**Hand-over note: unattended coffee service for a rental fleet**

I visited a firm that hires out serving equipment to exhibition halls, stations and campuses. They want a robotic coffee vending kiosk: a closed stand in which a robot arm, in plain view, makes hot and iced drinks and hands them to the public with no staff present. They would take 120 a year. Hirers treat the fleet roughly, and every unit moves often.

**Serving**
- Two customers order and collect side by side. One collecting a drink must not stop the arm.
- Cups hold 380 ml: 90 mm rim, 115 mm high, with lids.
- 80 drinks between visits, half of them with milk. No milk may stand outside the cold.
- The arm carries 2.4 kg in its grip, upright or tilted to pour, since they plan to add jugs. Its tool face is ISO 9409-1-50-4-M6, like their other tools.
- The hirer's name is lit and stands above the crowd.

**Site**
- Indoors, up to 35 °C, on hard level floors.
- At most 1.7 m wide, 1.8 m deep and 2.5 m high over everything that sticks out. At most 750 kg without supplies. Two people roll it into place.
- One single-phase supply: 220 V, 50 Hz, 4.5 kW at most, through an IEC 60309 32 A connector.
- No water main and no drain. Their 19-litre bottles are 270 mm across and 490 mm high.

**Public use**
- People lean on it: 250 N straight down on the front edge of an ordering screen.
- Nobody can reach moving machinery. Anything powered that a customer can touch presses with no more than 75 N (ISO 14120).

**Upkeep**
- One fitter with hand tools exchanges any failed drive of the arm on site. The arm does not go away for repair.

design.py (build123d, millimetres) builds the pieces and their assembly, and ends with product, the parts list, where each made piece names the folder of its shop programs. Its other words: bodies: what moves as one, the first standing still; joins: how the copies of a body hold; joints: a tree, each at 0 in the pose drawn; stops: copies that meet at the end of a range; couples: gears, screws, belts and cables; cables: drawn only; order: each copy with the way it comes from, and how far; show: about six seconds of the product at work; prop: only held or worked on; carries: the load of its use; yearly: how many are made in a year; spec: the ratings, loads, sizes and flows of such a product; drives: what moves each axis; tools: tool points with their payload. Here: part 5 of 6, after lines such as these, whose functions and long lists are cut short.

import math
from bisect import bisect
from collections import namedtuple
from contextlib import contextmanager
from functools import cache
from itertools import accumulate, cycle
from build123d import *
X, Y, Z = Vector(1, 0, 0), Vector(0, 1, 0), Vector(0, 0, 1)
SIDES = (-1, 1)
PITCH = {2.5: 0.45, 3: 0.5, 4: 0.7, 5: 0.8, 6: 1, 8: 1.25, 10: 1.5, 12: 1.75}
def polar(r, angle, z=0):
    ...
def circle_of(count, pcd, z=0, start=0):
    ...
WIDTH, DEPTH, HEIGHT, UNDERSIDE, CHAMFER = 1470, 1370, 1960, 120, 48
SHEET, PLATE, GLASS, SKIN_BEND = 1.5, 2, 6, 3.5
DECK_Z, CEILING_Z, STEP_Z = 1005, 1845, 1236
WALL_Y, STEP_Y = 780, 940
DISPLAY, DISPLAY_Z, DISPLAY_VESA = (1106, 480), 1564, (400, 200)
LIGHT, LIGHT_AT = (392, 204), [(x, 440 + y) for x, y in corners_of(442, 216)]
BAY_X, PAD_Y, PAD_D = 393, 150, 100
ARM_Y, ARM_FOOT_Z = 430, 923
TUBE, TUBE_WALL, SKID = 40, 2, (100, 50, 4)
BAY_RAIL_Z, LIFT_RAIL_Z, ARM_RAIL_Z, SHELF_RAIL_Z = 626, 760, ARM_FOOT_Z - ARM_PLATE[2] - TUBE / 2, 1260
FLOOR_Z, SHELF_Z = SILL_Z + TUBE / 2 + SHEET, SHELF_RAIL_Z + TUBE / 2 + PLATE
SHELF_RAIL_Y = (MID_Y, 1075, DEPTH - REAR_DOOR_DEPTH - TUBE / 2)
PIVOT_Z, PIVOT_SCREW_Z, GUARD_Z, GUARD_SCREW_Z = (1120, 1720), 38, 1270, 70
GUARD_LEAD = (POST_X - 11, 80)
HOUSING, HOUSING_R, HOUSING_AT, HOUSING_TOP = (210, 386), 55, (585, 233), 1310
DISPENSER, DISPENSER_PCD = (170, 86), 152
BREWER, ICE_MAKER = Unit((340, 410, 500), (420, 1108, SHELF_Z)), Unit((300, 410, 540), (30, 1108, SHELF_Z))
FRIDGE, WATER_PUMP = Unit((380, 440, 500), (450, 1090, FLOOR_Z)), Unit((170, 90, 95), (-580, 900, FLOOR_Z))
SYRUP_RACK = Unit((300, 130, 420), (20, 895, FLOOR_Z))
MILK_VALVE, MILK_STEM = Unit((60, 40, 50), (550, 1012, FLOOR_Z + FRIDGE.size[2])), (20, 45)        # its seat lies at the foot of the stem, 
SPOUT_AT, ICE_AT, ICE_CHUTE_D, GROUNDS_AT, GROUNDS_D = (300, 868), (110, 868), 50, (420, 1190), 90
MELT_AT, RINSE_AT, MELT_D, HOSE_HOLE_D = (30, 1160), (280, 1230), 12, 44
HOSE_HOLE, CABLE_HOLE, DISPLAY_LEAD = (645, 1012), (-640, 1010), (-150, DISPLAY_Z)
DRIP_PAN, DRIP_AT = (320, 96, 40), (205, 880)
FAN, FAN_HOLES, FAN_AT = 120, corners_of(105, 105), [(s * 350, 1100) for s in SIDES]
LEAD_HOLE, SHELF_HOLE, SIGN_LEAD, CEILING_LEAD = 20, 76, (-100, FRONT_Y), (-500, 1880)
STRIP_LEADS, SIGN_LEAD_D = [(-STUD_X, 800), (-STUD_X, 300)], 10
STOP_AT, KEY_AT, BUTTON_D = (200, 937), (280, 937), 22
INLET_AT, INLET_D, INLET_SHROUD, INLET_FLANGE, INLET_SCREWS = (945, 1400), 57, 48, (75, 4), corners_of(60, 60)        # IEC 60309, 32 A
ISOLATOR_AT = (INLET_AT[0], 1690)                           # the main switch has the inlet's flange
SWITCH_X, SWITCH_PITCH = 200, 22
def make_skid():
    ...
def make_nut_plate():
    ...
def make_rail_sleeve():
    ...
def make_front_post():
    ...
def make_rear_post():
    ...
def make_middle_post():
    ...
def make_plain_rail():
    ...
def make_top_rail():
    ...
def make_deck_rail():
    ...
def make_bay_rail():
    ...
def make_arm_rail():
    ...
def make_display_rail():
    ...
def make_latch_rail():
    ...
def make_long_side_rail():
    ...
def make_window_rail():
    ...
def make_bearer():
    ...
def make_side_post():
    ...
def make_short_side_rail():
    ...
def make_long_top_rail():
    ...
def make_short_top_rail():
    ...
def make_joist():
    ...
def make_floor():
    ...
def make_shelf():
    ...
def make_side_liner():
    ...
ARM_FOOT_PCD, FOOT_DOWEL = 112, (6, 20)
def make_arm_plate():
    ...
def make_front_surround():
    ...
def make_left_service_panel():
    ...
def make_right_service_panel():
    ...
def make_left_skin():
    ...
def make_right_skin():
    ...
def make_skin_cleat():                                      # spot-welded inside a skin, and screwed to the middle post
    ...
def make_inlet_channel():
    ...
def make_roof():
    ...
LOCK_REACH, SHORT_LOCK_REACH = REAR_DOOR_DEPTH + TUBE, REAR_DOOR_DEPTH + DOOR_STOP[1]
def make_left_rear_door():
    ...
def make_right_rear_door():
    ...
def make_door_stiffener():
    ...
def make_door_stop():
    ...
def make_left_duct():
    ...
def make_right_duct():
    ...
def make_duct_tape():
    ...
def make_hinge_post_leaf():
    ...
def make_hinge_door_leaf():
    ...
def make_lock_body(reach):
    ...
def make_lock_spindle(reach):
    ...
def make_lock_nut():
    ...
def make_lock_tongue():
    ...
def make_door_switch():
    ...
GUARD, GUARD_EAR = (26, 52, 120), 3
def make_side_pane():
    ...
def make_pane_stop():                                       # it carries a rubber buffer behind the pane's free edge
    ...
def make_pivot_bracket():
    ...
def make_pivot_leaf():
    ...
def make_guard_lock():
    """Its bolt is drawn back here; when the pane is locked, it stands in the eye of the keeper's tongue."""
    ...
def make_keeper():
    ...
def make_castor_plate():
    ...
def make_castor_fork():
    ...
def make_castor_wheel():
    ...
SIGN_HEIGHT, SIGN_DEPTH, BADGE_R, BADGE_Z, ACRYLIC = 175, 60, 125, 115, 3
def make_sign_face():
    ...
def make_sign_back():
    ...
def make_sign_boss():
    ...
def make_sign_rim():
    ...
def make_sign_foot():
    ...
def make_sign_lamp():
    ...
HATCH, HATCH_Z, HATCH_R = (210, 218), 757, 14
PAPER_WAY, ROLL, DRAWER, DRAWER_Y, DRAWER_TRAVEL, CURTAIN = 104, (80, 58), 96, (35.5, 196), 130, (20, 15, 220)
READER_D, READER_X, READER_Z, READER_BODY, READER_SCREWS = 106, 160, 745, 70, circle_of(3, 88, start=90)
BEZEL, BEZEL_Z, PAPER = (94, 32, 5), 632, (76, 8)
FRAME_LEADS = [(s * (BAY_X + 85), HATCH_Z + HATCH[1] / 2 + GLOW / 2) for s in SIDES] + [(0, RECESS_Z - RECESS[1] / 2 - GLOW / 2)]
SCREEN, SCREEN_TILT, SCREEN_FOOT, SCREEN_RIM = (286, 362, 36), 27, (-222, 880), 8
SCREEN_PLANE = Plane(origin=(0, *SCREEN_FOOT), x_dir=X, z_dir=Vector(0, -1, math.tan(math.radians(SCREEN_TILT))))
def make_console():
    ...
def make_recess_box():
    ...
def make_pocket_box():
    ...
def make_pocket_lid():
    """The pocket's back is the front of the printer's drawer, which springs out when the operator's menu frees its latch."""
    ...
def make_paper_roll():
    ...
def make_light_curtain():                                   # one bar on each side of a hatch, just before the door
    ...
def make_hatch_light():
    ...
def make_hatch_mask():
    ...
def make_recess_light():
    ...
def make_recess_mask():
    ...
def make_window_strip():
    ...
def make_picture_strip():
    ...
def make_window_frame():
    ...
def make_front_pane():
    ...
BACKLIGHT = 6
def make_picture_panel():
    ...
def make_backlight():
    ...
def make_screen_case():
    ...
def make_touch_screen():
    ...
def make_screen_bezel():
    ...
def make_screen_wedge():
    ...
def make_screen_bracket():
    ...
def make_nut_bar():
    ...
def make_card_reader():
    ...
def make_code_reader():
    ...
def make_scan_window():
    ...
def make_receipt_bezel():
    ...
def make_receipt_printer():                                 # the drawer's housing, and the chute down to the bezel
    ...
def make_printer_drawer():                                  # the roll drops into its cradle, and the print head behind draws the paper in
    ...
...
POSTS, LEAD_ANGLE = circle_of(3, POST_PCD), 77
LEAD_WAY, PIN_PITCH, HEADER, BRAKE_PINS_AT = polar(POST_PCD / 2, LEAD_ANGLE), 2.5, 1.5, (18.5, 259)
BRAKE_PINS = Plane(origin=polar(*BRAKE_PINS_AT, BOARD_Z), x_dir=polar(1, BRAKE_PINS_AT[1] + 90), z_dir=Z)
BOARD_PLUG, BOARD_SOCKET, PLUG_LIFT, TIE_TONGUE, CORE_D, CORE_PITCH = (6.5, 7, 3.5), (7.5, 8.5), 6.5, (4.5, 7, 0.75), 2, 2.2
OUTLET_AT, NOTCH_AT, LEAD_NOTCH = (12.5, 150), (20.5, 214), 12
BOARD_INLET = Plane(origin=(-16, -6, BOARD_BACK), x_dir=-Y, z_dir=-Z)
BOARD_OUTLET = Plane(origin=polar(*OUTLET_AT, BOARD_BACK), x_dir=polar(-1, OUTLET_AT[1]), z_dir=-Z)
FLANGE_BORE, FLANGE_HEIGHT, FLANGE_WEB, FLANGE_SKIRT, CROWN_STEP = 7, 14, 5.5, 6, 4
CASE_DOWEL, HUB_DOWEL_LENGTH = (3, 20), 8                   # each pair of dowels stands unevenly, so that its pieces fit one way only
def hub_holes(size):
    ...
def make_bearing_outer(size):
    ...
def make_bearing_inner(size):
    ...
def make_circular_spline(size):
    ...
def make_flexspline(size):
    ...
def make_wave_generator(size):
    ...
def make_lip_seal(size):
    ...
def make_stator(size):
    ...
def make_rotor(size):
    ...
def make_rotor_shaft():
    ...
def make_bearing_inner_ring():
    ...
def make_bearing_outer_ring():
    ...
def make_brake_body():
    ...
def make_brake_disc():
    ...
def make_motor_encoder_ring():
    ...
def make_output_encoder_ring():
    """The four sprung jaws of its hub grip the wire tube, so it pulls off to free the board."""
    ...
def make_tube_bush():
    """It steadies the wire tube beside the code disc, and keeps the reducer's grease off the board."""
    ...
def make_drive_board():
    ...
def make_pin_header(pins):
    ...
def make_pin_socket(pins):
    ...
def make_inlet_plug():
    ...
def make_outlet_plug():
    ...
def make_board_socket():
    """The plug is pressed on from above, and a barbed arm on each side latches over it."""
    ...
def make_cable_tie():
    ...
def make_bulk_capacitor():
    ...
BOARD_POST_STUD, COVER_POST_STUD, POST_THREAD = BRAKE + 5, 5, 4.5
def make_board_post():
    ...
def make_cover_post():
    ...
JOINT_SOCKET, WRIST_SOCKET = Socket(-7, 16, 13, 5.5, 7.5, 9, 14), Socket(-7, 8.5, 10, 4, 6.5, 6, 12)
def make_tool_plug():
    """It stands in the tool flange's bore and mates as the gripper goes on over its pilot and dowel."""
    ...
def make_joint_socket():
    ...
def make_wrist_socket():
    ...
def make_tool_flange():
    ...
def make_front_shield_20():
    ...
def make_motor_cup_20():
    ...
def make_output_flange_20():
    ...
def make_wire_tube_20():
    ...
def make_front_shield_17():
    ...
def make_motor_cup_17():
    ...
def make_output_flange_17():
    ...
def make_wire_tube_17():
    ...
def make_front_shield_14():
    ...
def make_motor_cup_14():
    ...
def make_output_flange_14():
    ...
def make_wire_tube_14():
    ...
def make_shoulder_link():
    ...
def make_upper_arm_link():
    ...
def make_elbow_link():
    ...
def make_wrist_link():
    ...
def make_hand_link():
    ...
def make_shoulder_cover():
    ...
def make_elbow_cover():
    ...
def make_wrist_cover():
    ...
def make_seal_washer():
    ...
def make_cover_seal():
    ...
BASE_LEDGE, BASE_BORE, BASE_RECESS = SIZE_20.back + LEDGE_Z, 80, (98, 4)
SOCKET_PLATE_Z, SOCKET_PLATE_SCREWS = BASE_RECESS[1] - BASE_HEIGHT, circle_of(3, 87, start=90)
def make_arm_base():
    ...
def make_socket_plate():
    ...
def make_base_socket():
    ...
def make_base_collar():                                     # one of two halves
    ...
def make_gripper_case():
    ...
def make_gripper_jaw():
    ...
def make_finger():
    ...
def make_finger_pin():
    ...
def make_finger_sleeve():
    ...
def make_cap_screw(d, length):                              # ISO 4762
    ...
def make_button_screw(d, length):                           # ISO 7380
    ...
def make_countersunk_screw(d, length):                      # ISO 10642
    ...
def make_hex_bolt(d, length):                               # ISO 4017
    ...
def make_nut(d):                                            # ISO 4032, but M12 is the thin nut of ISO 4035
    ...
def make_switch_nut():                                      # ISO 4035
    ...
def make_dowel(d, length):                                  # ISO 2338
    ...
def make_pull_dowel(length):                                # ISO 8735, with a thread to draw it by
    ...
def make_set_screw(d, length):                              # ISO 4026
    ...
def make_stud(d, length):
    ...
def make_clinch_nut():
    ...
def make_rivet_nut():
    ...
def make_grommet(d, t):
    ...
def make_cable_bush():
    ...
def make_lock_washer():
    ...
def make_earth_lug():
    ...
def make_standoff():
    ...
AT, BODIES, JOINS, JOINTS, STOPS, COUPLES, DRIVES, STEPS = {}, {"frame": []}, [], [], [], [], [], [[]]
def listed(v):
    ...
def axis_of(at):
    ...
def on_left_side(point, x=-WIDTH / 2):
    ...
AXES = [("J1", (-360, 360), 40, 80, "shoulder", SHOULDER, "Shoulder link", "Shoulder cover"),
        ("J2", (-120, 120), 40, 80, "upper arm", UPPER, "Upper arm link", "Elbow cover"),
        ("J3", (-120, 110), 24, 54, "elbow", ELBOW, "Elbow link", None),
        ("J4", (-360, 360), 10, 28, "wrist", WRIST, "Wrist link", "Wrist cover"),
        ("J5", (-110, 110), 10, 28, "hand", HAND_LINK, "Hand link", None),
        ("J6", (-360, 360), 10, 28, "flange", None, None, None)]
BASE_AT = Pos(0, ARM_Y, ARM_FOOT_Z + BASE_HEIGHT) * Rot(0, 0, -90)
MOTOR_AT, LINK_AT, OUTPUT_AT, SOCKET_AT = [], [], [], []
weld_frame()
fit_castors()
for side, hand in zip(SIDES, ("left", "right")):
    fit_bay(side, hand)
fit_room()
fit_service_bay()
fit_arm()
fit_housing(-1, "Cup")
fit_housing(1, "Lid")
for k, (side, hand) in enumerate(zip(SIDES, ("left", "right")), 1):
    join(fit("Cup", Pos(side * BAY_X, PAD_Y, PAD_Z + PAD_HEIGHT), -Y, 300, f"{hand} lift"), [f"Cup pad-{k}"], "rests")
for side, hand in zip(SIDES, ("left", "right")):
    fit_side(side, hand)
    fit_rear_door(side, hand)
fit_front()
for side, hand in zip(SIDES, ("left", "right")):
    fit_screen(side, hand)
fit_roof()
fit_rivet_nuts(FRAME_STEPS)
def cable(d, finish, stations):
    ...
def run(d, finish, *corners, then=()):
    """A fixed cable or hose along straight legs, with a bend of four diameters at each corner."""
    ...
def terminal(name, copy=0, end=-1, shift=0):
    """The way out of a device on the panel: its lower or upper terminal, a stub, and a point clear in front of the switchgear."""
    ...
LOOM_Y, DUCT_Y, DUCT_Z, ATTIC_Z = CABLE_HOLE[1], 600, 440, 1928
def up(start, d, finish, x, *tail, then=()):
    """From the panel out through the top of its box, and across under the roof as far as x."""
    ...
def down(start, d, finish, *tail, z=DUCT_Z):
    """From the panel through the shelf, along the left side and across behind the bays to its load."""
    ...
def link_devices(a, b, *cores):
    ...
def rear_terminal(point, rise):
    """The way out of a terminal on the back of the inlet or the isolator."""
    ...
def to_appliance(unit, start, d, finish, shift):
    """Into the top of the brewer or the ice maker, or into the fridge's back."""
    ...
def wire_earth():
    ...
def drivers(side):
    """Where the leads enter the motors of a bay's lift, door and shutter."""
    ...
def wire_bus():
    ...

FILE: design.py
def wire_cabinet():
    mains, power, signal, safety = "black rubber", "grey plastic", "blue plastic", "yellow plastic"
    live, direct = ("brown plastic", "blue plastic"), ("red plastic", "black plastic")
    free = list(IO_PLUGS)

    def board(kind):
        _, u, v = free.pop([plug[0] for plug in free].index(kind))
        x, y, z = PANEL_PLANE.from_local_coords((IO_BOARD_AT[0] + u, IO_BOARD_AT[1] + v, IO_STAND + BOARD))
        return [(x, y, z), (x, LOOM_Y, z)]

    link_devices(rear_terminal(INLET_AT, 8), rear_terminal(ISOLATOR_AT, -12), *live)
    link_devices(rear_terminal(ISOLATOR_AT, 12), terminal("Residual current device", end=1), *live)
    link_devices(terminal("Residual current device"), terminal("Terminal block"), *live)
    for k in range(4):
        link_devices(terminal("Terminal block", end=1, shift=-21 + 14 * k), terminal("Breaker", k, 1), *live)
    for supply in ("Arm supply", "Control supply"):
        link_devices(terminal("Breaker", 3), terminal(supply, end=1), *live)
    for a, b in (("Arm supply", "Arm fuse"), ("Control supply", "Fuse module"), ("Fuse module", "Computer"), ("Fuse module", "Router")):
        link_devices(terminal(a), terminal(b), *direct)
    link_devices(terminal("Arm fuse", end=1), terminal("Contactor", 0, shift=12), *direct)
    link_devices(terminal("Contactor", 0, 1, 12), terminal("Contactor", 1, 1, 12), *direct)
    link_devices(terminal("Contactor", 1, shift=12), terminal("Shunt regulator", shift=6), *direct)
    for k in range(2):                                      # each contactor's coil, and its mirror contact
        for end in SIDES:
            link_devices(terminal("Safety relay", end=end, shift=28 - 8 * k), terminal("Contactor", k, end, -14), safety)
    link_devices(terminal("Computer", end=1, shift=20), terminal("Safety relay", shift=12), signal)
    link_devices(terminal("Fuse module", end=1, shift=6), terminal("Safety relay", shift=-6), *direct)
    link_devices(terminal("Fuse module", shift=-6), board("supply"), *direct)
    link_devices(terminal("Safety relay", shift=16), board("bus"), signal)
    x, y, z = PANEL_PLANE.from_local_coords((BOX_FAN[0], BOX_FAN[1] + FAN / 2, BOX_FRONT - FAN_DEPTH / 2))
    link_devices(terminal("Fuse module", shift=8), [(x, y, z), (x, y, z + 30), (x, LOOM_Y, z + 30)], power)
    link_devices(terminal("Computer", end=1, shift=-20), terminal("Router", end=1), signal)
    for k, unit in enumerate((BREWER, ICE_MAKER)):
        to_appliance(unit, terminal("Breaker", k), 8, mains, 0)
        to_appliance(unit, terminal("Computer", end=1, shift=8 + 6 * k), 5, signal, 30)
    to_appliance(FRIDGE, terminal("Breaker", 2), 7, mains, 0)
    to_appliance(FRIDGE, board("fridge alarm"), 3, signal, 30)
    for start, d, finish, dx in ((terminal("Shunt regulator", shift=-6), 7, mains, -3), (terminal("Computer", shift=22), 3, signal, 3)):
        down(start, d, finish, (dx, ARM_Y, 700), (dx, ARM_Y, ARM_FOOT_Z + BASE_RECESS[1] - SHEET - 6))
    for s in SIDES:
        x = s * BAY_X
        lift, door, shutter = drivers(s)
        down(terminal("Safety relay", shift=-10), 3, safety, door + Y * 120 - X * 15, door - X * 15)
        for (y, z), driver, switches in ((LIFT_AT, lift, LIFT_SWITCHES), (DOOR_AT, door, DOOR_SWITCHES)):
            down(terminal("Safety relay", shift=-14), 5, power, driver - X * 10 + Y * 120, driver - X * 10)
            for k, (dx, dz) in enumerate(switches):
                lane = Vector(x + dx, y + 70 + 5 * k, z + dz)
                run(3, signal, (lane.X, y + SWITCH_TAIL, lane.Z), lane, (lane.X, lane.Y, driver.Z + 5 * k), (lane.X, driver.Y, driver.Z + 5 * k))
        down(terminal("Safety relay", shift=-22), 4, power, shutter + Y * 82 + X * s * 7, shutter + X * s * 7)
        switch = Vector(shutter.X + s * SHUTTER_SWITCH_AT[0], PAD_Y + SHUTTER_SWITCH_AT[1], SHUTTER_Z - SHUTTER_SHEET / 2 - 1.5 - SHUTTER_SWITCH)
        down(terminal("Safety relay", shift=-26), 4, safety, (switch.X - s * 50, 190, 800), (switch.X, switch.Y, 800), switch)
        riser = Vector(s * GUARD_LEAD[0], GUARD_LEAD[1], 930)
        down(terminal("Safety relay", shift=9 * s), 6, safety, riser - X * s * 60, riser, (riser.X, riser.Y, GUARD_Z - GUARD[2] / 2))
        for k in SIDES:
            shut, bar = x + k * (GUIDE_X + GUIDE_GROOVE[0] + SWITCH_TIP + SWITCH_TAIL), x + k * (HATCH[0] + CURTAIN[0] + 2) / 2
            down(terminal("Safety relay", shift=-30), 3, safety, (shut + k * 25, 60, 820), (shut + k * 25, 60, SHUT_Z), (shut + k * 25, BAY_Y[0] + GROOVE_Y, SHUT_Z), (shut, BAY_Y[0] + GROOVE_Y, SHUT_Z))
            down(terminal("Safety relay", shift=-18), 4, safety, (bar + k * 40, 60, 690), (bar + k * 40, 10, 690), (bar + k * CURTAIN[0] / 2, 10, 690))
        for k in SIDES:
            far, tip = x + k * (BAY_HALF + 50), x + k * (BAY_HALF + SHEET + 22)
            down(board("cup sensor"), 3, signal, (far, SENSOR_Y, BAY_MIDDLE - SENSOR_DROP), (tip, SENSOR_Y, BAY_MIDDLE - SENSOR_DROP))
            down(board("bay lamp"), 4, power, (far, SENSOR_Y, BAY_MIDDLE), (far, SENSOR_Y, BAY_MIDDLE + SENSOR_DROP), (tip, SENSOR_Y, BAY_MIDDLE + SENSOR_DROP))
            lead_x, reach = s * (HOUSING_AT[0] + HOUSING_LEAD[0]), HOUSING_TOP - SHEET - DISPENSER[1]
            down(board("dispenser"), 4, power, (lead_x, HOUSING_AT[1] + k * 3, 800), (lead_x, HOUSING_AT[1] + k * 3, reach - 40), (lead_x, HOUSING_AT[1] + k * 75, reach - 40), (lead_x, HOUSING_AT[1] + k * 75, reach))
        for source, dx in (("Computer", -3), ("Fuse module", 3)):
            inner, y, plug = x - s * (BAY_HALF + 70) + dx, SCREEN_LEAD_Y + dx, SCREEN_PLANE.from_local_coords((x + dx, 70, SHEET - SCREEN[2]))
            down(terminal(source, shift=4 * s), 4, mains, (inner, y, 830), (inner, y, 980), (plug.X, y, 980), (plug.X, y, plug.Z), plug)
        down(terminal("Computer", shift=12 * s), 4, mains, (s * READER_X, 150, 700), (s * READER_X, 150, READER_Z), (s * READER_X, SHEET + 45, READER_Z))
        start = terminal("Safety relay", shift=5 * s)
        down(start, 4, safety, (s * SWITCH_X, SHELF_RAIL_Y[2] - 15, SHELF_RAIL_Z - TUBE / 2 - 8), z=1160)
        fan = Vector(s * FAN_AT[1][0] - FAN / 2 + 8, FAN_AT[1][1] - FAN / 2, HEIGHT - 14)
        up(board("fan"), 4, power, fan.X, fan)
    for source, x in (("Computer", 20), ("Fuse module", -20)):
        down(terminal(source, shift=-9), 4, mains, (x, 40, 540), (x, 40, BEZEL_Z - 45))
    down(board("strip"), 4, power, (100, SHEET + ACRYLIC + BACKLIGHT, 300))
    for x, z in STRIP_LEADS:
        down(board("strip"), 4, power, (x + 40, 18, z), (x, 18, z), (x, 0, z))
    for x, z in FRAME_LEADS:
        beside = x + math.copysign(110, x)
        down(board("frame light"), 4, power, *([(beside, 60, 820), (beside, 16, 820), (beside, 16, z), (x, 16, z)] if x else [(x, 120, 830), (x, 20, 830), (x, 20, z)]), (x, SHEET, z))
    for kind, d, finish, x in (("water pump", 5, power, WATER_PUMP.at[0]), ("water empty", 3, signal, WATER_PUMP.at[0] + 30)):
        down(board(kind), d, finish, (x, 800, FLOOR_Z + 50), (x, WATER_PUMP.at[1] - WATER_PUMP.size[1] / 2, FLOOR_Z + 50))
    x, y = BUCKET_AT[0] + FLOAT_AT[0], BUCKET_AT[1] + FLOAT_AT[1]
    down(board("waste level"), 4, signal, (x - 120, y, 620), (x, y, 620), (x, y, FLOOR_Z + BUCKET[1] + 14), z=900)
    coil = Vector(MILK_VALVE.at) + Vector(0, -MILK_VALVE.size[1] / 2, 30)
    down(board("milk valve"), 4, power, coil - Y * 170, coil)
    down(board("leak sensor"), 3, signal, (*LEAK_AT, 400), (*LEAK_AT, FLOOR_Z + 14), z=870)
    for x in SYRUP_X:
        down(board("syrup pump"), 4, power, (SYRUP_RACK.at[0] + x, SYRUP_RACK.at[1] - SYRUP_RACK.size[1] / 2 + SHEET - 42, FLOOR_Z + SYRUP_PUMP_Z))
    for point in (STOP_AT, KEY_AT):
        tail = (on_left_side(point) * Pos(0, 0, -BUTTON_BODY)).position
        down(terminal("Safety relay"), 5, safety, tail + X * 60 - Z * 150, tail + X * 60, tail)
    for source, x in (("Computer", DISPLAY_LEAD[0] - 3), ("Fuse module", DISPLAY_LEAD[0] + 3)):
        up(terminal(source, end=1), 5, mains, x, (x, LOOM_Y, DISPLAY_Z), (x, WALL_Y - SHEET, DISPLAY_Z))
    x, z = CEILING_LEAD
    for k, (lx, ly) in enumerate([*LIGHT_AT, SIGN_LEAD]):
        lead = [(x, 870, ATTIC_Z), (x, 835, 1908), (x, 812, 1908), (x, 795, z), (x, 740, z), (x, ly, z), (lx, ly, z)]
        end = [(lx, ly, CEILING_Z + 10)] if k < 4 else [(lx, ly, HEIGHT + 40), (lx, SIGN_DEPTH - 4, HEIGHT + 40), (lx, SIGN_DEPTH - 4, HEIGHT + SIGN_HEIGHT / 2 + 10)]
        up(terminal("Fuse module", end=1, shift=-8 + 4 * k), 4, power, x, *lead, *end)


def lay_hoses():
    hose, (hx, hy), high = "white silicone hose", HOSE_HOLE, 790
    pump, brewer_front = Vector(WATER_PUMP.at) + Z * WATER_PUMP.size[2], BREWER.at[1] - BREWER.size[1] / 2

    def riser(k, z):
        x, y = hx + 9 * (k % 3 - 1), hy + 9 * (k // 3 - 1)
        return [(x, y, high + 9 * k), (x, y, z)]

    for s, (x, y) in zip(SIDES, WATER_AT):
        run(6, hose, (x, y, FLOOR_Z + 2), (x, y, high - 40), (pump.X + 30 + s * 30, pump.Y, high - 40), pump + X * (30 + s * 30))
    for k, unit in enumerate((BREWER, ICE_MAKER)):
        up, start = riser(k, SHELF_Z + 250 + 30 * k), pump + X * (-60 + 20 * k)
        x, _, z = up[1]
        run(6, hose, start, (start.X, start.Y, up[0][2]), (start.X, up[0][1], up[0][2]), *up, (x, 860, z), (unit.at[0], 860, z), (unit.at[0], brewer_front, z))
    for k, s in zip((2, 6), SIDES):                         # milk goes up to the frother, and hot rinse water comes down
        up = riser(k, SHELF_Z + 195 + 15 * s)
        port = Vector(MILK_VALVE.at[0] + 15 * s, up[0][1], MILK_VALVE.at[2] + MILK_VALVE.size[2])
        run(6, hose, port, (port.X, port.Y, up[0][2]), *up, (BREWER.at[0] + BREWER.size[0] / 2, *up[1][1:]))
    tubes = [Vector(*SPOUT_AT, SHELF_Z - SPOUT_DROP) + p for p in SPOUT_TUBES]
    run(6, hose, (tubes[0].X + 70, brewer_front, SHELF_Z + 190), (tubes[0].X + 70, tubes[0].Y - 25, SHELF_Z + 190), tubes[0] + Z * 205, tubes[0])
    for k, (dx, tube) in enumerate(zip(SYRUP_X, tubes[1:]), 3):
        x, y, z = Vector(SYRUP_RACK.at) + Vector(dx, SHEET + 12 - SYRUP_RACK.size[1] / 2, SYRUP_PUMP_Z)
        run(6, hose, (x, SYRUP_RACK.at[1] + 15, FLOOR_Z + SHEET + 2), (x, SYRUP_RACK.at[1] + 15, z), (x, y + 12, z))
        up = riser(k, SHELF_Z + 60 + 10 * k)
        run(6, hose, (x, y, z + 20), (x, y, up[0][2]), (x, up[0][1], up[0][2]), *up, (up[1][0], tube.Y, up[1][2]), (tube.X, tube.Y, up[1][2]), tube)
    melt, drip, rinse, *bays = (Vector(BUCKET_AT[0] + x, BUCKET_AT[1] + y, FLOOR_Z + BUCKET[1] - 40) for x, y in BUCKET_PORTS)
    drain = Vector(*DRIP_AT, DECK_Z - DRIP_PAN[2] - 20)
    run(16, hose, drain, drain - Z * 140, (drip.X, drip.Y, drain.Z - 220), drip)
    run(16, hose, (*MELT_AT, SHELF_Z - MELT_DROP), melt)
    drain = Vector(*RINSE_AT, SHELF_Z - MELT_DROP)
    run(16, hose, drain, drain - Z * 100, (rinse.X, rinse.Y, drain.Z - 300), rinse)
    for s, port, gutter_port, lane in zip(SIDES, bays, bays[2:], (-180, 215)):             # each falls all the way, past the syrup rack
        drain = Vector(s * BAY_X, BAY_DRAIN_Y, BAY_Z[0] - BAY_DRAIN[2])
        run(14, hose, drain, drain - Z * 52, (lane, 420, 566), (lane, 990, 552), (port.X, port.Y, 548), port)
        drain = Vector(s * (BAY_X - GUTTER_SHIFT - GUTTER_DRAIN), GUTTER_Y + ELBOW_TAIL, GUTTER_Z - GUTTER[2] - ELBOW_DROP)
        run(14, hose, drain, drain + Y * 100, (lane, 420, 584), (lane, 990, 570), (gutter_port.X, gutter_port.Y, 566), gutter_port)

# Each link's cable way, as x and y in the link, from the socket on its flange to the next board
WAYS = [[(32, -40), (46, -46)], [(50, 49), (70, 43), (111, 14), (135, -16), (165, -40)], [(36, 49), (50, 40), (57, 27)], [(26, -31), (31, -41)], [(36, 50), (54, 44)]]
CORES = list(zip((-CORE_PITCH, 0, CORE_PITCH), ("red plastic", "black plastic", "blue plastic")))
CORE_BEND = 3 * CORE_D


def inlet_lead(k, side):
    """The last stretch of a core to the plug on board k: from behind, or under a cover from the brake's side through the notch."""
    motor, socket = Plane(MOTOR_AT[k]), Plane(MOTOR_AT[k] * BOARD_INLET.location)
    plug = (socket.from_local_coords((0, -side, PLUG_LIFT)), -socket.x_dir)
    if k == 0 or not AXES[k - 1][5].covered:
        return [(socket.from_local_coords((CORE_BEND, -side - 1.5, PLUG_LIFT + CORE_BEND)), -socket.z_dir), plug]
    turn = NOTCH_AT[1] + 4 + 3 * side
    beside = (motor.from_local_coords(polar(25, turn, BRAKE_END - 1.3)), motor.from_local_coords(polar(-1, turn)) - motor.origin)
    return [beside, (socket.from_local_coords((CORE_BEND, -side - 1.5, 0.5)), socket.z_dir), plug]


def wire_arm():
    bodies = ["frame"] + [axis[4] for axis in AXES]
    for side, finish in CORES:                              # with slack to draw the socket plate out
        stations = [((BASE_AT * Pos(x, side, SOCKET_PLATE_Z + z)).position, Z) for x, z in ((0, BUTTON_BODY - SHEET), (12, BUTTON_BODY + 14))]
        cable(CORE_D, finish, [("frame", *station) for station in stations + inlet_lead(0, side)])
    for k, (motor, output) in enumerate(zip(MOTOR_AT, OUTPUT_AT)):
        here, beyond_joint, frame, out = bodies[k], bodies[k + 1], Plane(motor), axis_of(motor)
        outlet, header = Plane(motor * BOARD_OUTLET.location), Plane(motor * BRAKE_PINS.location)
        for core in circle_of(3, 1.7, start=LEAD_ANGLE + 150):
            cable(1.3, "orange plastic", [(here, frame.from_local_coords(LEAD_WAY + core + Z * z), -out) for z in (MOTOR_END, BRAKE_END)])
        for y in (0, 1.5):
            cable(1.3, "white plastic", [(here, header.from_local_coords((x, y, POST_LENGTH - 0.65)), -header.x_dir) for x in (PIN_PITCH + 5, PIN_PITCH)])
        for side, finish in CORES:
            r = OUTLET_AT[0]
            stations = [(here, outlet.from_local_coords((x, -side, z)), way) for x, z, way in
                        ((0, PLUG_LIFT, outlet.x_dir), (r - CORE_BEND, PLUG_LIFT, outlet.x_dir), (r, PLUG_LIFT - CORE_BEND, out), (r, -32, out))]
            if k == len(WAYS):
                cable(CORE_D, finish, stations + [(beyond_joint, (output * Pos(0, side, SIZE_14.rise + FLANGE_WEB)).position, out)])
                continue
            socket, at, link = JOINT_SOCKET if k < 2 else WRIST_SOCKET, Plane(SOCKET_AT[k]), Plane(LINK_AT[k])
            near, far, *_, lift, _, aside = socket
            loop = [((0, side, -0.5), out), ((near, side, lift), -at.x_dir), ((near - aside / 2, aside / 2 + side, lift - side), at.y_dir), ((near, aside + side, lift), at.x_dir)]
            cable(CORE_D, finish, stations + [(beyond_joint, at.from_local_coords(p), way) for p, way in loop])
            plug, last = at.from_local_coords((far, aside + side, lift)), inlet_lead(k + 1, side)
            points = [plug, *(link.from_local_coords((x, y, -side)) for x, y in WAYS[k]), last[0][0]]
            way = [(p, after - before) for before, p, after in zip(points, points[1:], points[2:])]
            cable(CORE_D, finish, [(beyond_joint, *station) for station in [(plug, at.x_dir), *way, *last]])


wire_cabinet()
wire_bus()
wire_earth()
lay_hoses()
wire_arm()


def copies(name, piece):
    return [at * piece for at in AT[name]]


if __name__ == "__main__":
    assembly = Compound(children=[
        *copies("Skid", make_skid()),  # Skid
        *copies("Plain rail", make_plain_rail()),  # Plain rail
        *copies("Front post", make_front_post()),  # Front post
        *copies("Middle post", make_middle_post()),  # Middle post
        *copies("Rear post", make_rear_post()),  # Rear post
        *copies("Long side rail", make_long_side_rail()),  # Long side rail
        *copies("Short side rail", make_short_side_rail()),  # Short side rail
        *copies("Door stop", make_door_stop()),  # Door stop
        *copies("Inlet channel", make_inlet_channel()),  # Inlet channel
        *copies("Side post", make_side_post()),  # Side post
        *copies("Bearer", make_bearer()),  # Bearer
        *copies("Window rail", make_window_rail()),  # Window rail
        *copies("Floor", make_floor()),  # Floor
        *copies("Clinch nut", make_clinch_nut()),  # Clinch nut
        *copies("Bay rail", make_bay_rail()),  # Bay rail
        *copies("Arm rail", make_arm_rail()),  # Arm rail
        *copies("Rail sleeve", make_rail_sleeve()),  # Rail sleeve
        *copies("Deck rail", make_deck_rail()),  # Deck rail
        *copies("Screen bracket", make_screen_bracket()),  # Screen bracket
        *copies("Joist", make_joist()),  # Joist
        *copies("Latch rail", make_latch_rail()),  # Latch rail
        *copies("Shelf", make_shelf()),  # Shelf
        *copies("Stud M4x10", make_stud(4, 10)),  # Stud M4x10
        *copies("Display rail", make_display_rail()),  # Display rail
        *copies("Short top rail", make_short_top_rail()),  # Short top rail
        *copies("Long top rail", make_long_top_rail()),  # Long top rail
        *copies("Side liner", make_side_liner()),  # Side liner
        *copies("Pane stop", make_pane_stop()),  # Pane stop
        *copies("Top rail", make_top_rail()),  # Top rail
        *copies("Nut plate", make_nut_plate()),  # Nut plate
        *copies("Castor plate", make_castor_plate()),  # Castor plate
        *copies("Castor fork", make_castor_fork()),  # Castor fork
        *copies("Castor wheel", make_castor_wheel()),  # Castor wheel
        *copies("Bolt M10x20", make_hex_bolt(10, 20)),  # Bolt M10x20
        *copies("Door frame", make_door_frame()),  # Door frame
        *copies("Buffer", make_buffer()),  # Buffer
        *copies("Carriage", make_carriage()),  # Carriage
        *copies("Door rail", make_door_rail()),  # Door rail
        *copies("Screw M3x10", make_cap_screw(3, 10)),  # Screw M3x10
        *copies("Nut M3", make_nut(3)),  # Nut M3
        *copies("Home switch", make_home_switch()),  # Home switch
        *copies("Switch nut", make_switch_nut()),  # Switch nut
        *copies("Nut M5", make_nut(5)),  # Nut M5
        *copies("Slider", make_slider()),  # Slider
        *copies("Screw M3x20", make_cap_screw(3, 20)),  # Screw M3x20
        *copies("Stepper", make_stepper(LIFT_MOTOR_LENGTH)),  # Stepper
        *copies("Door stepper", make_stepper(DOOR_MOTOR_LENGTH)),  # Door stepper
        *copies("Door screw", make_door_screw()),  # Door screw
        *copies("Lead nut", make_lead_nut()),  # Lead nut
        *copies("Door lead nut", make_lead_nut()),  # Door lead nut
        *copies("Button screw M3x6", make_button_screw(3, 6)),  # Button screw M3x6
        *copies("Screw M3x8", make_cap_screw(3, 8)),  # Screw M3x8
        *copies("Button screw M5x12", make_button_screw(5, 12)),  # Button screw M5x12
        *copies("Bay floor", make_bay_floor()),  # Bay floor
        *copies("Bay side", make_bay_side()),  # Bay side
        *copies("Bay drain", make_bay_drain()),  # Bay drain
        *copies("Bay roof", make_bay_roof()),  # Bay roof
        *copies("Bay washer", make_bay_washer()),  # Bay washer
        *copies("Shut switch", make_home_switch()),  # Shut switch
        *copies("Shutter motor", make_shutter_motor()),  # Shutter motor
        *copies("Shutter shaft", make_shutter_shaft()),  # Shutter shaft
        *copies("Shutter switch", make_shutter_switch()),  # Shutter switch
        *copies("Shutter", make_shutter()),  # Shutter
        *copies("Shutter hub", make_shutter_hub()),  # Shutter hub
        *copies("Set screw M4x4", make_set_screw(4, 4)),  # Set screw M4x4
        *copies("Cup sensor", make_cup_sensor()),  # Cup sensor
        *copies("Sensor nut", make_nut(SENSOR_D)),  # Sensor nut
        *copies("Bay lamp", make_cup_sensor()),  # Bay lamp
        *copies("Door guide", make_door_guide()),  # Door guide
        *copies("Button screw M4x12", make_button_screw(4, 12)),  # Button screw M4x12
        *copies("Lift frame", make_lift_frame()),  # Lift frame
        *copies("Lift rail", make_lift_rail()),  # Lift rail
        *copies("Lift screw", make_lift_screw()),  # Lift screw
        *copies("Door spacer", make_door_spacer()),  # Door spacer
        *copies("Pickup door", make_pickup_door()),  # Pickup door
        *copies("Door edge", make_door_edge()),  # Door edge
        *copies("Inner wiper", make_inner_wiper()),  # Inner wiper
        *copies("Bolt M4x20", make_hex_bolt(4, 20)),  # Bolt M4x20
        *copies("Button screw M4x30", make_button_screw(4, 30)),  # Button screw M4x30
        *copies("Lift arm", make_lift_arm()),  # Lift arm
        *copies("Cup pad", make_cup_pad()),  # Cup pad
        *copies("Button screw M4x10", make_button_screw(4, 10)),  # Button screw M4x10
        *copies("Arm plate", make_arm_plate()),  # Arm plate
        *copies("Dowel 6x20", make_dowel(*FOOT_DOWEL)),  # Dowel 6x20
        *copies("Screw M8x60", make_cap_screw(8, 60)),  # Screw M8x60
        *copies("Nut M8", make_nut(8)),  # Nut M8
        *copies("Deck", make_deck()),  # Deck
        *copies("Inner wall", make_inner_wall()),  # Inner wall
        *copies("Display", make_display()),  # Display
        *copies("Button screw M6x12", make_button_screw(6, 12)),  # Button screw M6x12
        *copies("Ceiling", make_ceiling()),  # Ceiling
        *copies("Ceiling light", make_ceiling_light()),  # Ceiling light
        *copies("Ceiling shim", make_shim()),  # Ceiling shim
        *copies("Grommet", make_grommet(LEAD_HOLE, SHEET)),  # Grommet
        *copies("Drip pan", make_drip_pan()),  # Drip pan
        *copies("Drip grille", make_drip_grille()),  # Drip grille
        *copies("Shelf grommet", make_grommet(SHELF_HOLE, PLATE)),  # Shelf grommet
        *copies("Hose grommet", make_grommet(HOSE_HOLE_D, PLATE)),  # Hose grommet
        *copies("Lock washer", make_lock_washer()),  # Lock washer
        *copies("Earth lug", make_earth_lug()),  # Earth lug
        *copies("Nut M4", make_nut(4)),  # Nut M4
        *copies("Electrical panel", make_electrical_panel()),  # Electrical panel
        *copies("Control box", make_control_box()),  # Control box
        *copies("Control cover", make_control_cover()),  # Control cover
        *copies("Button screw M5x20", make_button_screw(5, 20)),  # Button screw M5x20
        *copies("Standoff", make_standoff()),  # Standoff
        *copies("IO board", make_io_board()),  # IO board
        *copies("DIN rail", make_din_rail()),  # DIN rail
        *copies("Button screw M4x8", make_button_screw(4, 8)),  # Button screw M4x8
        *copies("Isolator", make_isolator()),  # Isolator
        *copies("Residual current device", make_switchgear("Residual current device")),  # Residual current device
        *copies("Breaker", make_switchgear("Breaker")),  # Breaker
        *copies("Terminal block", make_switchgear("Terminal block")),  # Terminal block
        *copies("Contactor", make_switchgear("Contactor")),  # Contactor
        *copies("Safety relay", make_switchgear("Safety relay")),  # Safety relay
        *copies("Shunt regulator", make_switchgear("Shunt regulator")),  # Shunt regulator
        *copies("Arm supply", make_switchgear("Arm supply")),  # Arm supply
        *copies("Control supply", make_switchgear("Control supply")),  # Control supply
        *copies("Computer", make_switchgear("Computer")),  # Computer
        *copies("Arm fuse", make_switchgear("Arm fuse")),  # Arm fuse
        *copies("Router", make_switchgear("Router")),  # Router
        *copies("Fuse module", make_switchgear("Fuse module")),  # Fuse module
        *copies("Spout block", make_spout_block()),  # Spout block
        *copies("Spout tube", make_spout_tube()),  # Spout tube
        *copies("Screw M4x20", make_cap_screw(4, 20)),  # Screw M4x20
        *copies("Brewer", make_brewer()),  # Brewer
        *copies("Ice maker", make_ice_maker()),  # Ice maker
        *copies("Stop button", make_stop_button()),  # Stop button
        *copies("Key switch", make_key_switch()),  # Key switch
        *copies("Button nut", make_button_nut()),  # Button nut
        *copies("Mains inlet", make_mains_inlet()),  # Mains inlet
        *copies("Water pump", make_water_pump()),  # Water pump
        *copies("Syrup rack", make_syrup_rack()),  # Syrup rack
        *copies("Syrup pump", make_syrup_pump()),  # Syrup pump
        *copies("Button screw M3x8", make_button_screw(3, 8)),  # Button screw M3x8
        *copies("Syrup bottle", make_syrup_bottle()),  # Syrup bottle
        *copies("Fridge", make_fridge()),  # Fridge
        *copies("Milk valve", make_milk_valve()),  # Milk valve
        *copies("Grounds bin", make_grounds_bin()),  # Grounds bin
        *copies("Water bottle", make_water_bottle()),  # Water bottle
        *copies("Waste bucket", make_waste_bucket()),  # Waste bucket
        *copies("Bucket lid", make_bucket_lid()),  # Bucket lid
        *copies("Float switch", make_float_switch()),  # Float switch
        *copies("Leak sensor", make_leak_sensor()),  # Leak sensor
        *copies("Door switch", make_door_switch()),  # Door switch
        *copies("Screw M5x25", make_cap_screw(5, 25)),  # Screw M5x25
        *copies("Arm base", make_arm_base()),  # Arm base
        *copies("Socket plate", make_socket_plate()),  # Socket plate
        *copies("Base socket", make_base_socket()),  # Base socket
        *copies("Dowel 3x20", make_dowel(*CASE_DOWEL)),  # Dowel 3x20
        *copies("Dowel 4x8", make_dowel(4, HUB_DOWEL_LENGTH)),  # Dowel 4x8
        *copies("Dowel 3x8", make_dowel(3, HUB_DOWEL_LENGTH)),  # Dowel 3x8
        *copies("Pull dowel 5x16", make_pull_dowel(16)),  # Pull dowel 5x16
        *copies("Pull dowel 5x10", make_pull_dowel(10)),  # Pull dowel 5x10
        *copies("Tube bush", make_tube_bush()),  # Tube bush
        *copies("Joint socket", make_joint_socket()),  # Joint socket
        *copies("Wrist socket", make_wrist_socket()),  # Wrist socket
        *copies("Motor header", make_pin_header(3)),  # Motor header
        *copies("Motor socket", make_pin_socket(3)),  # Motor socket
        *copies("Brake header", make_pin_header(2)),  # Brake header
        *copies("Brake socket", make_pin_socket(2)),  # Brake socket
        *copies("Board socket", make_board_socket()),  # Board socket
        *copies("Inlet plug", make_inlet_plug()),  # Inlet plug
        *copies("Outlet plug", make_outlet_plug()),  # Outlet plug
        *copies("Cable tie", make_cable_tie()),  # Cable tie
        *copies("Bulk capacitor", make_bulk_capacitor()),  # Bulk capacitor
        *copies("Tool plug", make_tool_plug()),  # Tool plug
        *copies("Motor cup 20", make_motor_cup_20()),  # Motor cup 20
        *copies("Stator 20", make_stator(SIZE_20)),  # Stator 20
        *copies("Rotor shaft", make_rotor_shaft()),  # Rotor shaft
        *copies("Rotor 20", make_rotor(SIZE_20)),  # Rotor 20
        *copies("Bearing inner ring", make_bearing_inner_ring()),  # Bearing inner ring
        *copies("Bearing outer ring", make_bearing_outer_ring()),  # Bearing outer ring
        *copies("Front shield 20", make_front_shield_20()),  # Front shield 20
        *copies("Output bearing outer 20", make_bearing_outer(SIZE_20)),  # Output bearing outer 20
        *copies("Output bearing inner 20", make_bearing_inner(SIZE_20)),  # Output bearing inner 20
        *copies("Flexspline 20", make_flexspline(SIZE_20)),  # Flexspline 20
        *copies("Wave generator 20", make_wave_generator(SIZE_20)),  # Wave generator 20
        *copies("Circular spline 20", make_circular_spline(SIZE_20)),  # Circular spline 20
        *copies("Lip seal 20", make_lip_seal(SIZE_20)),  # Lip seal 20
        *copies("Screw M3x30", make_cap_screw(3, 30)),  # Screw M3x30
        *copies("Brake disc", make_brake_disc()),  # Brake disc
        *copies("Brake body", make_brake_body()),  # Brake body
        *copies("Wrist brake disc", make_brake_disc()),  # Wrist brake disc
        *copies("Wrist brake body", make_brake_body()),  # Wrist brake body
        *copies("Motor encoder ring", make_motor_encoder_ring()),  # Motor encoder ring
        *copies("Wire tube 20", make_wire_tube_20()),  # Wire tube 20
        *copies("Output encoder ring", make_output_encoder_ring()),  # Output encoder ring
        *copies("Board post", make_board_post()),  # Board post
        *copies("Drive board", make_drive_board()),  # Drive board
        *copies("Cover post", make_cover_post()),  # Cover post
        *copies("Screw M3x35", make_cap_screw(3, 35)),  # Screw M3x35
        *copies("Output flange 20", make_output_flange_20()),  # Output flange 20
        *copies("Screw M4x10", make_cap_screw(4, 10)),  # Screw M4x10
        *copies("Shoulder link", make_shoulder_link()),  # Shoulder link
        *copies("Countersunk screw M4x16", make_countersunk_screw(4, 16)),  # Countersunk screw M4x16
        *copies("Shoulder cover", make_shoulder_cover()),  # Shoulder cover
        *copies("Cover seal", make_cover_seal()),  # Cover seal
        *copies("Seal washer", make_seal_washer()),  # Seal washer
        *copies("Screw M2.5x6", make_cap_screw(2.5, 6)),  # Screw M2.5x6
        *copies("Upper arm link", make_upper_arm_link()),  # Upper arm link
        *copies("Countersunk screw M4x10", make_countersunk_screw(4, 10)),  # Countersunk screw M4x10
        *copies("Motor cup 17", make_motor_cup_17()),  # Motor cup 17
        *copies("Stator 17", make_stator(SIZE_17)),  # Stator 17
        *copies("Rotor 17", make_rotor(SIZE_17)),  # Rotor 17
        *copies("Front shield 17", make_front_shield_17()),  # Front shield 17
        *copies("Output bearing outer 17", make_bearing_outer(SIZE_17)),  # Output bearing outer 17
        *copies("Output bearing inner 17", make_bearing_inner(SIZE_17)),  # Output bearing inner 17
        *copies("Flexspline 17", make_flexspline(SIZE_17)),  # Flexspline 17
        *copies("Wave generator 17", make_wave_generator(SIZE_17)),  # Wave generator 17
        *copies("Circular spline 17", make_circular_spline(SIZE_17)),  # Circular spline 17
        *copies("Lip seal 17", make_lip_seal(SIZE_17)),  # Lip seal 17
        *copies("Wire tube 17", make_wire_tube_17()),  # Wire tube 17
        *copies("Output flange 17", make_output_flange_17()),  # Output flange 17
        *copies("Elbow cover", make_elbow_cover()),  # Elbow cover
        *copies("Elbow link", make_elbow_link()),  # Elbow link
        *copies("Motor cup 14", make_motor_cup_14()),  # Motor cup 14
        *copies("Stator 14", make_stator(SIZE_14)),  # Stator 14
        *copies("Rotor 14", make_rotor(SIZE_14)),  # Rotor 14
        *copies("Front shield 14", make_front_shield_14()),  # Front shield 14
        *copies("Output bearing outer 14", make_bearing_outer(SIZE_14)),  # Output bearing outer 14
        *copies("Output bearing inner 14", make_bearing_inner(SIZE_14)),  # Output bearing inner 14
        *copies("Flexspline 14", make_flexspline(SIZE_14)),  # Flexspline 14
        *copies("Wave generator 14", make_wave_generator(SIZE_14)),  # Wave generator 14
        *copies("Circular spline 14", make_circular_spline(SIZE_14)),  # Circular spline 14
        *copies("Lip seal 14", make_lip_seal(SIZE_14)),  # Lip seal 14
        *copies("Wire tube 14", make_wire_tube_14()),  # Wire tube 14
        *copies("Output flange 14", make_output_flange_14()),  # Output flange 14
        *copies("Wrist link", make_wrist_link()),  # Wrist link
        *copies("Wrist cover", make_wrist_cover()),  # Wrist cover
        *copies("Hand link", make_hand_link()),  # Hand link
        *copies("Tool flange", make_tool_flange()),  # Tool flange
        *copies("Gripper case", make_gripper_case()),  # Gripper case
        *copies("Gripper jaw", make_gripper_jaw()),  # Gripper jaw
        *copies("Second jaw", make_gripper_jaw()),  # Second jaw
        *copies("Screw M6x16", make_cap_screw(6, 16)),  # Screw M6x16
        *copies("Finger", make_finger()),  # Finger
        *copies("Finger pin", make_finger_pin()),  # Finger pin
        *copies("Finger sleeve", make_finger_sleeve()),  # Finger sleeve
        *copies("Screw M3x12", make_cap_screw(3, 12)),  # Screw M3x12
        *copies("Screw M6x20", make_cap_screw(6, 20)),  # Screw M6x20
        *copies("Base collar", make_base_collar()),  # Base collar
        *copies("Housing base", make_housing_base()),  # Housing base
        *copies("Housing skin", make_housing_skin()),  # Housing skin
        *copies("Housing top", make_housing_top()),  # Housing top
        *copies("Cup dispenser", make_cup_dispenser()),  # Cup dispenser
        *copies("Deck grommet", make_grommet(LEAD_HOLE, 2 * SHEET)),  # Deck grommet
        *copies("Cup tube", make_magazine_tube()),  # Cup tube
        *copies("Lid dispenser", make_lid_dispenser()),  # Lid dispenser
        *copies("Lid tube", make_magazine_tube()),  # Lid tube
        *copies("Cup", make_cup()),  # Cup
        *copies("Guard lock", make_guard_lock()),  # Guard lock
        *copies("Side pane", make_side_pane()),  # Side pane
        *copies("Pivot leaf", make_pivot_leaf()),  # Pivot leaf
        *copies("Pivot bracket", make_pivot_bracket()),  # Pivot bracket
        *copies("Keeper", make_keeper()),  # Keeper
        *copies("Button screw M5x16", make_button_screw(5, 16)),  # Button screw M5x16
        *copies("Left skin", make_left_skin()),  # Left skin
        *copies("Skin cleat", make_skin_cleat()),  # Skin cleat
        *copies("Skin shim", make_shim()),  # Skin shim
        *copies("Left service panel", make_left_service_panel()),  # Left service panel
        *copies("Button screw M5x8", make_button_screw(5, 8)),  # Button screw M5x8
        *copies("Left rear door", make_left_rear_door()),  # Left rear door
        *copies("Hinge post leaf", make_hinge_post_leaf()),  # Hinge post leaf
        *copies("Hinge door leaf", make_hinge_door_leaf()),  # Hinge door leaf
        *copies("Lock body", make_lock_body(LOCK_REACH)),  # Lock body
        *copies("Lock spindle", make_lock_spindle(LOCK_REACH)),  # Lock spindle
        *copies("Short lock body", make_lock_body(SHORT_LOCK_REACH)),  # Short lock body
        *copies("Short lock spindle", make_lock_spindle(SHORT_LOCK_REACH)),  # Short lock spindle
        *copies("Lock nut", make_lock_nut()),  # Lock nut
        *copies("Lock tongue", make_lock_tongue()),  # Lock tongue
        *copies("Right skin", make_right_skin()),  # Right skin
        *copies("Right service panel", make_right_service_panel()),  # Right service panel
        *copies("Right rear door", make_right_rear_door()),  # Right rear door
        *copies("Door stiffener", make_door_stiffener()),  # Door stiffener
        *copies("Left duct", make_left_duct()),  # Left duct
        *copies("Right duct", make_right_duct()),  # Right duct
        *copies("Duct tape", make_duct_tape()),  # Duct tape
        *copies("Front surround", make_front_surround()),  # Front surround
        *copies("Stud M4x15", make_stud(4, 15)),  # Stud M4x15
        *copies("Console", make_console()),  # Console
        *copies("Pocket box", make_pocket_box()),  # Pocket box
        *copies("Recess box", make_recess_box()),  # Recess box
        *copies("Pocket lid", make_pocket_lid()),  # Pocket lid
        *copies("Receipt printer", make_receipt_printer()),  # Receipt printer
        *copies("Printer drawer", make_printer_drawer()),  # Printer drawer
        *copies("Light curtain", make_light_curtain()),  # Light curtain
        *copies("Hatch head", make_hatch_head()),  # Hatch head
        *copies("Gutter", make_gutter()),  # Gutter
        *copies("Drain elbow", make_drain_elbow()),  # Drain elbow
        *copies("Outer wiper", make_outer_wiper()),  # Outer wiper
        *copies("Paper roll", make_paper_roll()),  # Paper roll
        *copies("Receipt bezel", make_receipt_bezel()),  # Receipt bezel
        *copies("Recess light", make_recess_light()),  # Recess light
        *copies("Recess mask", make_recess_mask()),  # Recess mask
        *copies("Hatch light", make_hatch_light()),  # Hatch light
        *copies("Hatch mask", make_hatch_mask()),  # Hatch mask
        *copies("Card reader", make_card_reader()),  # Card reader
        *copies("Button screw M3x5", make_button_screw(3, 5)),  # Button screw M3x5
        *copies("Code reader", make_code_reader()),  # Code reader
        *copies("Scan window", make_scan_window()),  # Scan window
        *copies("Window frame", make_window_frame()),  # Window frame
        *copies("Front pane", make_front_pane()),  # Front pane
        *copies("Picture panel", make_picture_panel()),  # Picture panel
        *copies("Backlight", make_backlight()),  # Backlight
        *copies("Window strip", make_window_strip()),  # Window strip
        *copies("Picture strip", make_picture_strip()),  # Picture strip
        *copies("Screen wedge", make_screen_wedge()),  # Screen wedge
        *copies("Nut bar", make_nut_bar()),  # Nut bar
        *copies("Screen case", make_screen_case()),  # Screen case
        *copies("Touch screen", make_touch_screen()),  # Touch screen
        *copies("Screen bezel", make_screen_bezel()),  # Screen bezel
        *copies("Button screw M5x30", make_button_screw(5, 30)),  # Button screw M5x30
        *copies("Button screw M4x25", make_button_screw(4, 25)),  # Button screw M4x25
        *copies("Roof", make_roof()),  # Roof
        *copies("Fan", make_fan()),  # Fan
        *copies("Sign rim", make_sign_rim()),  # Sign rim
        *copies("Sign foot", make_sign_foot()),  # Sign foot
        *copies("Sign back", make_sign_back()),  # Sign back
        *copies("Sign lamp", make_sign_lamp()),  # Sign lamp
        *copies("Cable bush", make_cable_bush()),  # Cable bush
        *copies("Sign face", make_sign_face()),  # Sign face
        *copies("Sign boss", make_sign_boss()),  # Sign boss
        *copies("Rivet nut", make_rivet_nut()),  # Rivet nut
    ])


def made(folder, material, finish, **more):
    return {"folder": folder, "material": material, "finish": finish, **more}


def threads(holes):
    return [{"male": False, "d": h.tap, "pitch": h.fine or PITCH[h.tap], "from": listed(h.at), "to": listed(h.at + h.along * h.tap_depth)} for h in holes]


def thread(male, d, pitch, z0, z1):
    return {"male": male, "d": d, "pitch": pitch, "from": [0, 0, z0], "to": [0, 0, z1]}


def bought(name, finish, material, grams, threads=()):
    return {"bought": name, "finish": finish, "material": material, "grams": grams, **({"threads": list(threads)} if threads else {})}


def post_threads(length, stud):
    return [thread(True, 2.5, PITCH[2.5], 0, -stud), thread(False, 2.5, PITCH[2.5], length, length - POST_THREAD)]


def joint_parts(size, rating, motor, grams):
    n, (outer, inner, spline, flex, wave, winding, magnets) = size.number, grams
    reducer = f"strain wave reducer size {n}, 100:1, long cup, {rating}, hollow, with crossed roller output bearing"
    return {f"Output bearing outer {n}": bought(reducer, "steel", "bearing steel", outer), f"Output bearing inner {n}": bought(reducer, "steel", "bearing steel", inner, threads(hub_holes(size))),
            f"Circular spline {n}": bought(reducer, "blackened steel", "steel", spline), f"Flexspline {n}": bought(reducer, "steel", "steel", flex),
            f"Wave generator {n}": bought(reducer, "steel", "steel", wave), f"Lip seal {n}": bought(f"radial lip seal {size.hub} x {size.hub + 6} x 3", "black rubber", "rubber NBR", 2),
            f"Stator {n}": bought(motor, "copper", "steel and copper", winding), f"Rotor {n}": bought(motor, "nickel", "steel and magnets", magnets)}


STEEL, SHEET_STEEL, STAINLESS, ALUMINIUM, CASTING = "mild steel S235", "steel DC01", "stainless steel 304", "aluminium 6061-T6", "aluminium A356"
WHITE, GREY, SLATE, CHARCOAL, SILVER, LIT = "#fafafa paint", "#555553 paint", "#464646 paint", "#303032 paint", "#c9cbd4 paint", "#f4fff6 plastic"
CASTOR = "swivel castor, 75 mm polyurethane wheel, with brake, 250 kg"
STEPPER = "NEMA 17 closed-loop stepper motor 24 V 0.45 Nm with CAN driver and selectable termination, 0.3 Nm spring-applied brake, Tr8x8 lead screw and nut"
DOOR_STEPPER = "NEMA 17 closed-loop stepper motor 24 V 0.08 Nm with CAN driver, 0.05 Nm spring-applied brake, Tr8x8 lead screw and nut"
GUIDEWAY, BUTT_HINGE, LOCK, SHORT_LOCK = "MGN12H profile rail with carriage", "surface hinge 50 x 67", "cam lock 19 mm, 60 long", "cam lock 19 mm, 26 long"
HOLDING_BRAKE, SCANNER = "spring-applied brake 41 mm, 48 V 8 W, 0.5 Nm", "code reader, round, 5 V 2 W"
WRIST_BRAKE, ENCLOSURE = "spring-applied brake 41 mm, 48 V 4 W, 0.15 Nm", "polyester control box 500 x 600 x 250"
SHUTTER_MOTOR = "self-locking worm gear motor 24 V 12 W, 1 Nm, with encoder and driver"
PRINTER = "kiosk receipt printer 58 mm on a drawer with electric latch, 24 V 30 W"
SHEET_ALUMINIUM, BUTTON_THREAD = "aluminium 5052-H32", thread(True, BUTTON_D, 1, -BUTTON_BODY, 0)
PIVOT_HINGE = "concealed pivot hinge for 6 mm glass, bonded leaf, 90 degree stop"
BOARD_CONNECTOR = "keyed and latched wire-to-board connector, two 18 A blades and two signal contacts"
PARALLEL_GRIPPER = "parallel gripper, servo motor with brake, rack and pinion, 50 N, 48 V 20 W, CAN with 120 ohm termination, ISO 9409-1-50-4-M6"

product = {
    "name": "Robotic coffee kiosk",
    "yearly": 120,
    "pieces": {
        "Skid": made("skid", STEEL, CHARCOAL),
        "Plain rail": made("plain_rail", STEEL, CHARCOAL),
        "Front post": made("front_post", STEEL, CHARCOAL),
        "Middle post": made("middle_post", STEEL, CHARCOAL),
        "Rear post": made("rear_post", STEEL, CHARCOAL),
        "Long side rail": made("long_side_rail", STEEL, CHARCOAL),
        "Short side rail": made("short_side_rail", STEEL, CHARCOAL),
        "Door stop": made("door_stop", STEEL, CHARCOAL),
        "Inlet channel": made("inlet_channel", STEEL, CHARCOAL),
        "Side post": made("side_post", STEEL, CHARCOAL),
        "Bearer": made("bearer", STEEL, CHARCOAL),
        "Window rail": made("window_rail", STEEL, CHARCOAL),
        "Floor": made("floor", STEEL, CHARCOAL),
        "Clinch nut": {"bought": "CLINCH M4"},
        "Bay rail": made("bay_rail", STEEL, CHARCOAL),
        "Arm rail": made("arm_rail", STEEL, CHARCOAL),
        "Rail sleeve": made("rail_sleeve", STEEL, CHARCOAL),
        "Deck rail": made("deck_rail", STEEL, CHARCOAL),
        "Screen bracket": made("screen_bracket", STEEL, CHARCOAL),
        "Joist": made("joist", STEEL, CHARCOAL),
        "Latch rail": made("latch_rail", STEEL, CHARCOAL),
        "Shelf": made("shelf", STEEL, CHARCOAL),
        "Stud M4x10": {"bought": "STUD M4x10"},
        "Display rail": made("display_rail", STEEL, CHARCOAL),
        "Short top rail": made("short_top_rail", STEEL, CHARCOAL),
        "Long top rail": made("long_top_rail", STEEL, CHARCOAL),
        "Side liner": made("side_liner", SHEET_STEEL, CHARCOAL),
        "Pane stop": made("pane_stop", STEEL, CHARCOAL),
        "Top rail": made("top_rail", STEEL, CHARCOAL),
        "Nut plate": made("nut_plate", STEEL, CHARCOAL),
        "Castor plate": bought(CASTOR, "blackened steel", "steel", 550),
        "Castor fork": bought(CASTOR, "zinc steel", "steel", 600),
        "Castor wheel": bought(CASTOR, "dark grey plastic", "polyurethane", 250),
        "Bolt M10x20": {"bought": "ISO4017 M10x20"},
        "Door frame": made("door_frame", SHEET_STEEL, "zinc steel"),
        "Buffer": {"bought": "FOOT 10x3"},
        "Carriage": bought(GUIDEWAY, "steel", "bearing steel", 54, threads(CARRIAGE_HOLES)),
        "Door rail": bought(GUIDEWAY, "steel", "bearing steel", 180),
        "Screw M3x10": {"bought": "ISO4762 M3x10"},
        "Nut M3": {"bought": "ISO4032 M3"},
        "Home switch": bought("inductive proximity switch M5, 1.5 mm on all metals, 24 V", "stainless steel", STAINLESS, 4, [thread(True, SWITCH_D, SWITCH_FINE, -SWITCH_TAIL, SWITCH_TIP)]),
        "Switch nut": {"bought": "ISO4035 M5x0.5"},
        "Nut M5": {"bought": "ISO4032 M5"},
        "Slider": made("slider", ALUMINIUM, "aluminium"),
        "Screw M3x20": {"bought": "ISO4762 M3x20"},
        "Stepper": bought(STEPPER, "black paint", "steel and aluminium", 560, threads(STEPPER_HOLES)),
        "Door stepper": bought(DOOR_STEPPER, "black paint", "steel and aluminium", 340, threads(STEPPER_HOLES)),
        "Door screw": bought(DOOR_STEPPER, "stainless steel", "steel", 195),
        "Lead nut": bought(STEPPER, "brass", "brass", 13),
        "Door lead nut": bought(DOOR_STEPPER, "brass", "brass", 13),
        "Button screw M3x6": {"bought": "ISO7380 M3x6"},
        "Screw M3x8": {"bought": "ISO4762 M3x8"},
        "Button screw M5x12": {"bought": "ISO7380 M5x12"},
        "Bay floor": made("bay_floor", STAINLESS, "stainless steel"),
        "Bay side": made("bay_side", STAINLESS, "stainless steel"),
        "Bay drain": made("bay_drain", STAINLESS, "stainless steel"),
        "Bay roof": made("bay_roof", STAINLESS, "stainless steel"),
        "Bay washer": bought("sealing washer 10 x 5.1 x 1", "white plastic", "PA6", 0.07),
        "Shut switch": bought("inductive proximity switch M5, 2.5 mm on all metals, 24 V", "stainless steel", STAINLESS, 4, [thread(True, SWITCH_D, SWITCH_FINE, -SWITCH_TAIL, SWITCH_TIP)]),

        "Shutter motor": bought(SHUTTER_MOTOR, "zinc steel", "steel and zinc", 230, threads(SHUTTER_MOTOR_HOLES)),
        "Shutter shaft": bought(SHUTTER_MOTOR, "steel", "steel", 40),
        "Shutter switch": bought("inductive safety switch M12, 4 mm on all metals, two channels, 24 V", "yellow plastic", "brass and PBT", 30, [thread(True, SENSOR_D, 1, -SHUTTER_SWITCH, 0)]),
        "Shutter": made("shutter", SHEET_ALUMINIUM, "aluminium"),
        "Shutter hub": bought("flange hub for an 8 mm shaft, 32 across", "nickel", "steel", 27, threads(SHUTTER_HUB_HOLES)),
        "Set screw M4x4": {"bought": "ISO4026 M4x4"},
        "Cup sensor": bought("light barrier M12, 24 V", "black plastic", "PBT", 5, [thread(True, SENSOR_D, 1, -1, 22)]),
        "Sensor nut": {"bought": "ISO4035 M12x1"},
        "Bay lamp": bought("LED lamp M12, 24 V 1 W", "white plastic", "PC", 5, [thread(True, SENSOR_D, 1, -1, 22)]),
        "Door guide": made("door_guide", "acetal (POM)", "black plastic"),
        "Button screw M4x12": {"bought": "ISO7380 M4x12"},
        "Lift frame": made("lift_frame", SHEET_STEEL, "zinc steel"),
        "Lift rail": bought(GUIDEWAY, "steel", "bearing steel", 245),
        "Lift screw": bought(STEPPER, "stainless steel", "steel", 230),
        "Door spacer": bought("spacer sleeve 8 x 4.3 x 6", "aluminium", "aluminium", 0.6),
        "Pickup door": made("pickup_door", SHEET_ALUMINIUM, "#363834 paint"),
        "Door edge": bought("hollow edge profile 4 x 13, cut to length", "black rubber", "rubber EPDM", 8),
        "Inner wiper": bought("self-adhesive flocked wiper strip for a 4 mm gap, cut to length", "black rubber", "rubber EPDM", 3),
        "Bolt M4x20": {"bought": "ISO4017 M4x20"},
        "Button screw M4x30": {"bought": "ISO7380 M4x30"},
        "Lift arm": made("lift_arm", STAINLESS, "stainless steel"),
        "Cup pad": made("cup_pad", ALUMINIUM, "aluminium"),
        "Button screw M4x10": {"bought": "ISO7380 M4x10"},
        "Arm plate": made("arm_plate", STEEL, CHARCOAL),
        "Dowel 6x20": {"bought": "ISO2338 6x20"},
        "Screw M8x60": {"bought": "ISO4762 M8x60"},
        "Nut M8": {"bought": "ISO4032 M8"},
        "Deck": made("deck", STAINLESS, "stainless steel"),
        "Inner wall": made("inner_wall", SHEET_STEEL, SLATE),
        "Display": bought("46 inch bar display, 24 V 70 W, VESA 400 x 200", "#8f5524 plastic", "glass and steel", 15000, threads(DISPLAY_HOLES)),
        "Button screw M6x12": {"bought": "ISO7380 M6x12"},
        "Ceiling": made("ceiling", SHEET_STEEL, CHARCOAL),
        "Ceiling light": bought("LED panel 390 x 200, 24 V 12 W", LIT, "aluminium and acrylic", 700),
        "Ceiling shim": bought("spacer washer 15 x 5.3 x 3", "zinc steel", "steel", 3.6),
        "Grommet": bought("grommet for a 20 mm hole", "black rubber", "rubber EPDM", 2),
        "Drip pan": bought("drop-in drip pan 320 x 96 with drain", "stainless steel", STAINLESS, 520),
        "Drip grille": made("drip_grille", STAINLESS, "stainless steel"),
        "Shelf grommet": bought("grommet for a 76 mm hole", "black rubber", "rubber EPDM", 5),
        "Hose grommet": bought("grommet for a 44 mm hole", "black rubber", "rubber EPDM", 3),
        "Lock washer": bought("toothed lock washer M4", "zinc steel", "steel", 0.13),
        "Earth lug": bought("earth lug, ring terminal M4 for 4 mm2", "tin", "copper", 2),
        "Nut M4": {"bought": "ISO4032 M4"},
        "Electrical panel": made("electrical_panel", "galvanised steel DX51D", "zinc steel"),
        "Control box": bought(ENCLOSURE, "light grey plastic", "glass-fibre polyester", 4200, threads(BOX_HOLES)),
        "Control cover": bought("screwed cover 500 x 600 with vent grilles, for a polyester control box", "light grey plastic", "glass-fibre polyester", 1100),
        "Button screw M5x20": {"bought": "ISO7380 M5x20"},
        "Standoff": {"bought": "STANDOFF M3x8"},
        "IO board": made("io_board", "FR4", "green plastic"),
        "DIN rail": bought("DIN rail 35 x 7.5, 420 long", "zinc steel", "steel", 140),
        "Button screw M4x8": {"bought": "ISO7380 M4x8"},
        "Isolator": bought("lockable rotary isolator switch 2-pole 220 V 32 A, panel mount, IP65", "red plastic", "PA6", 220),
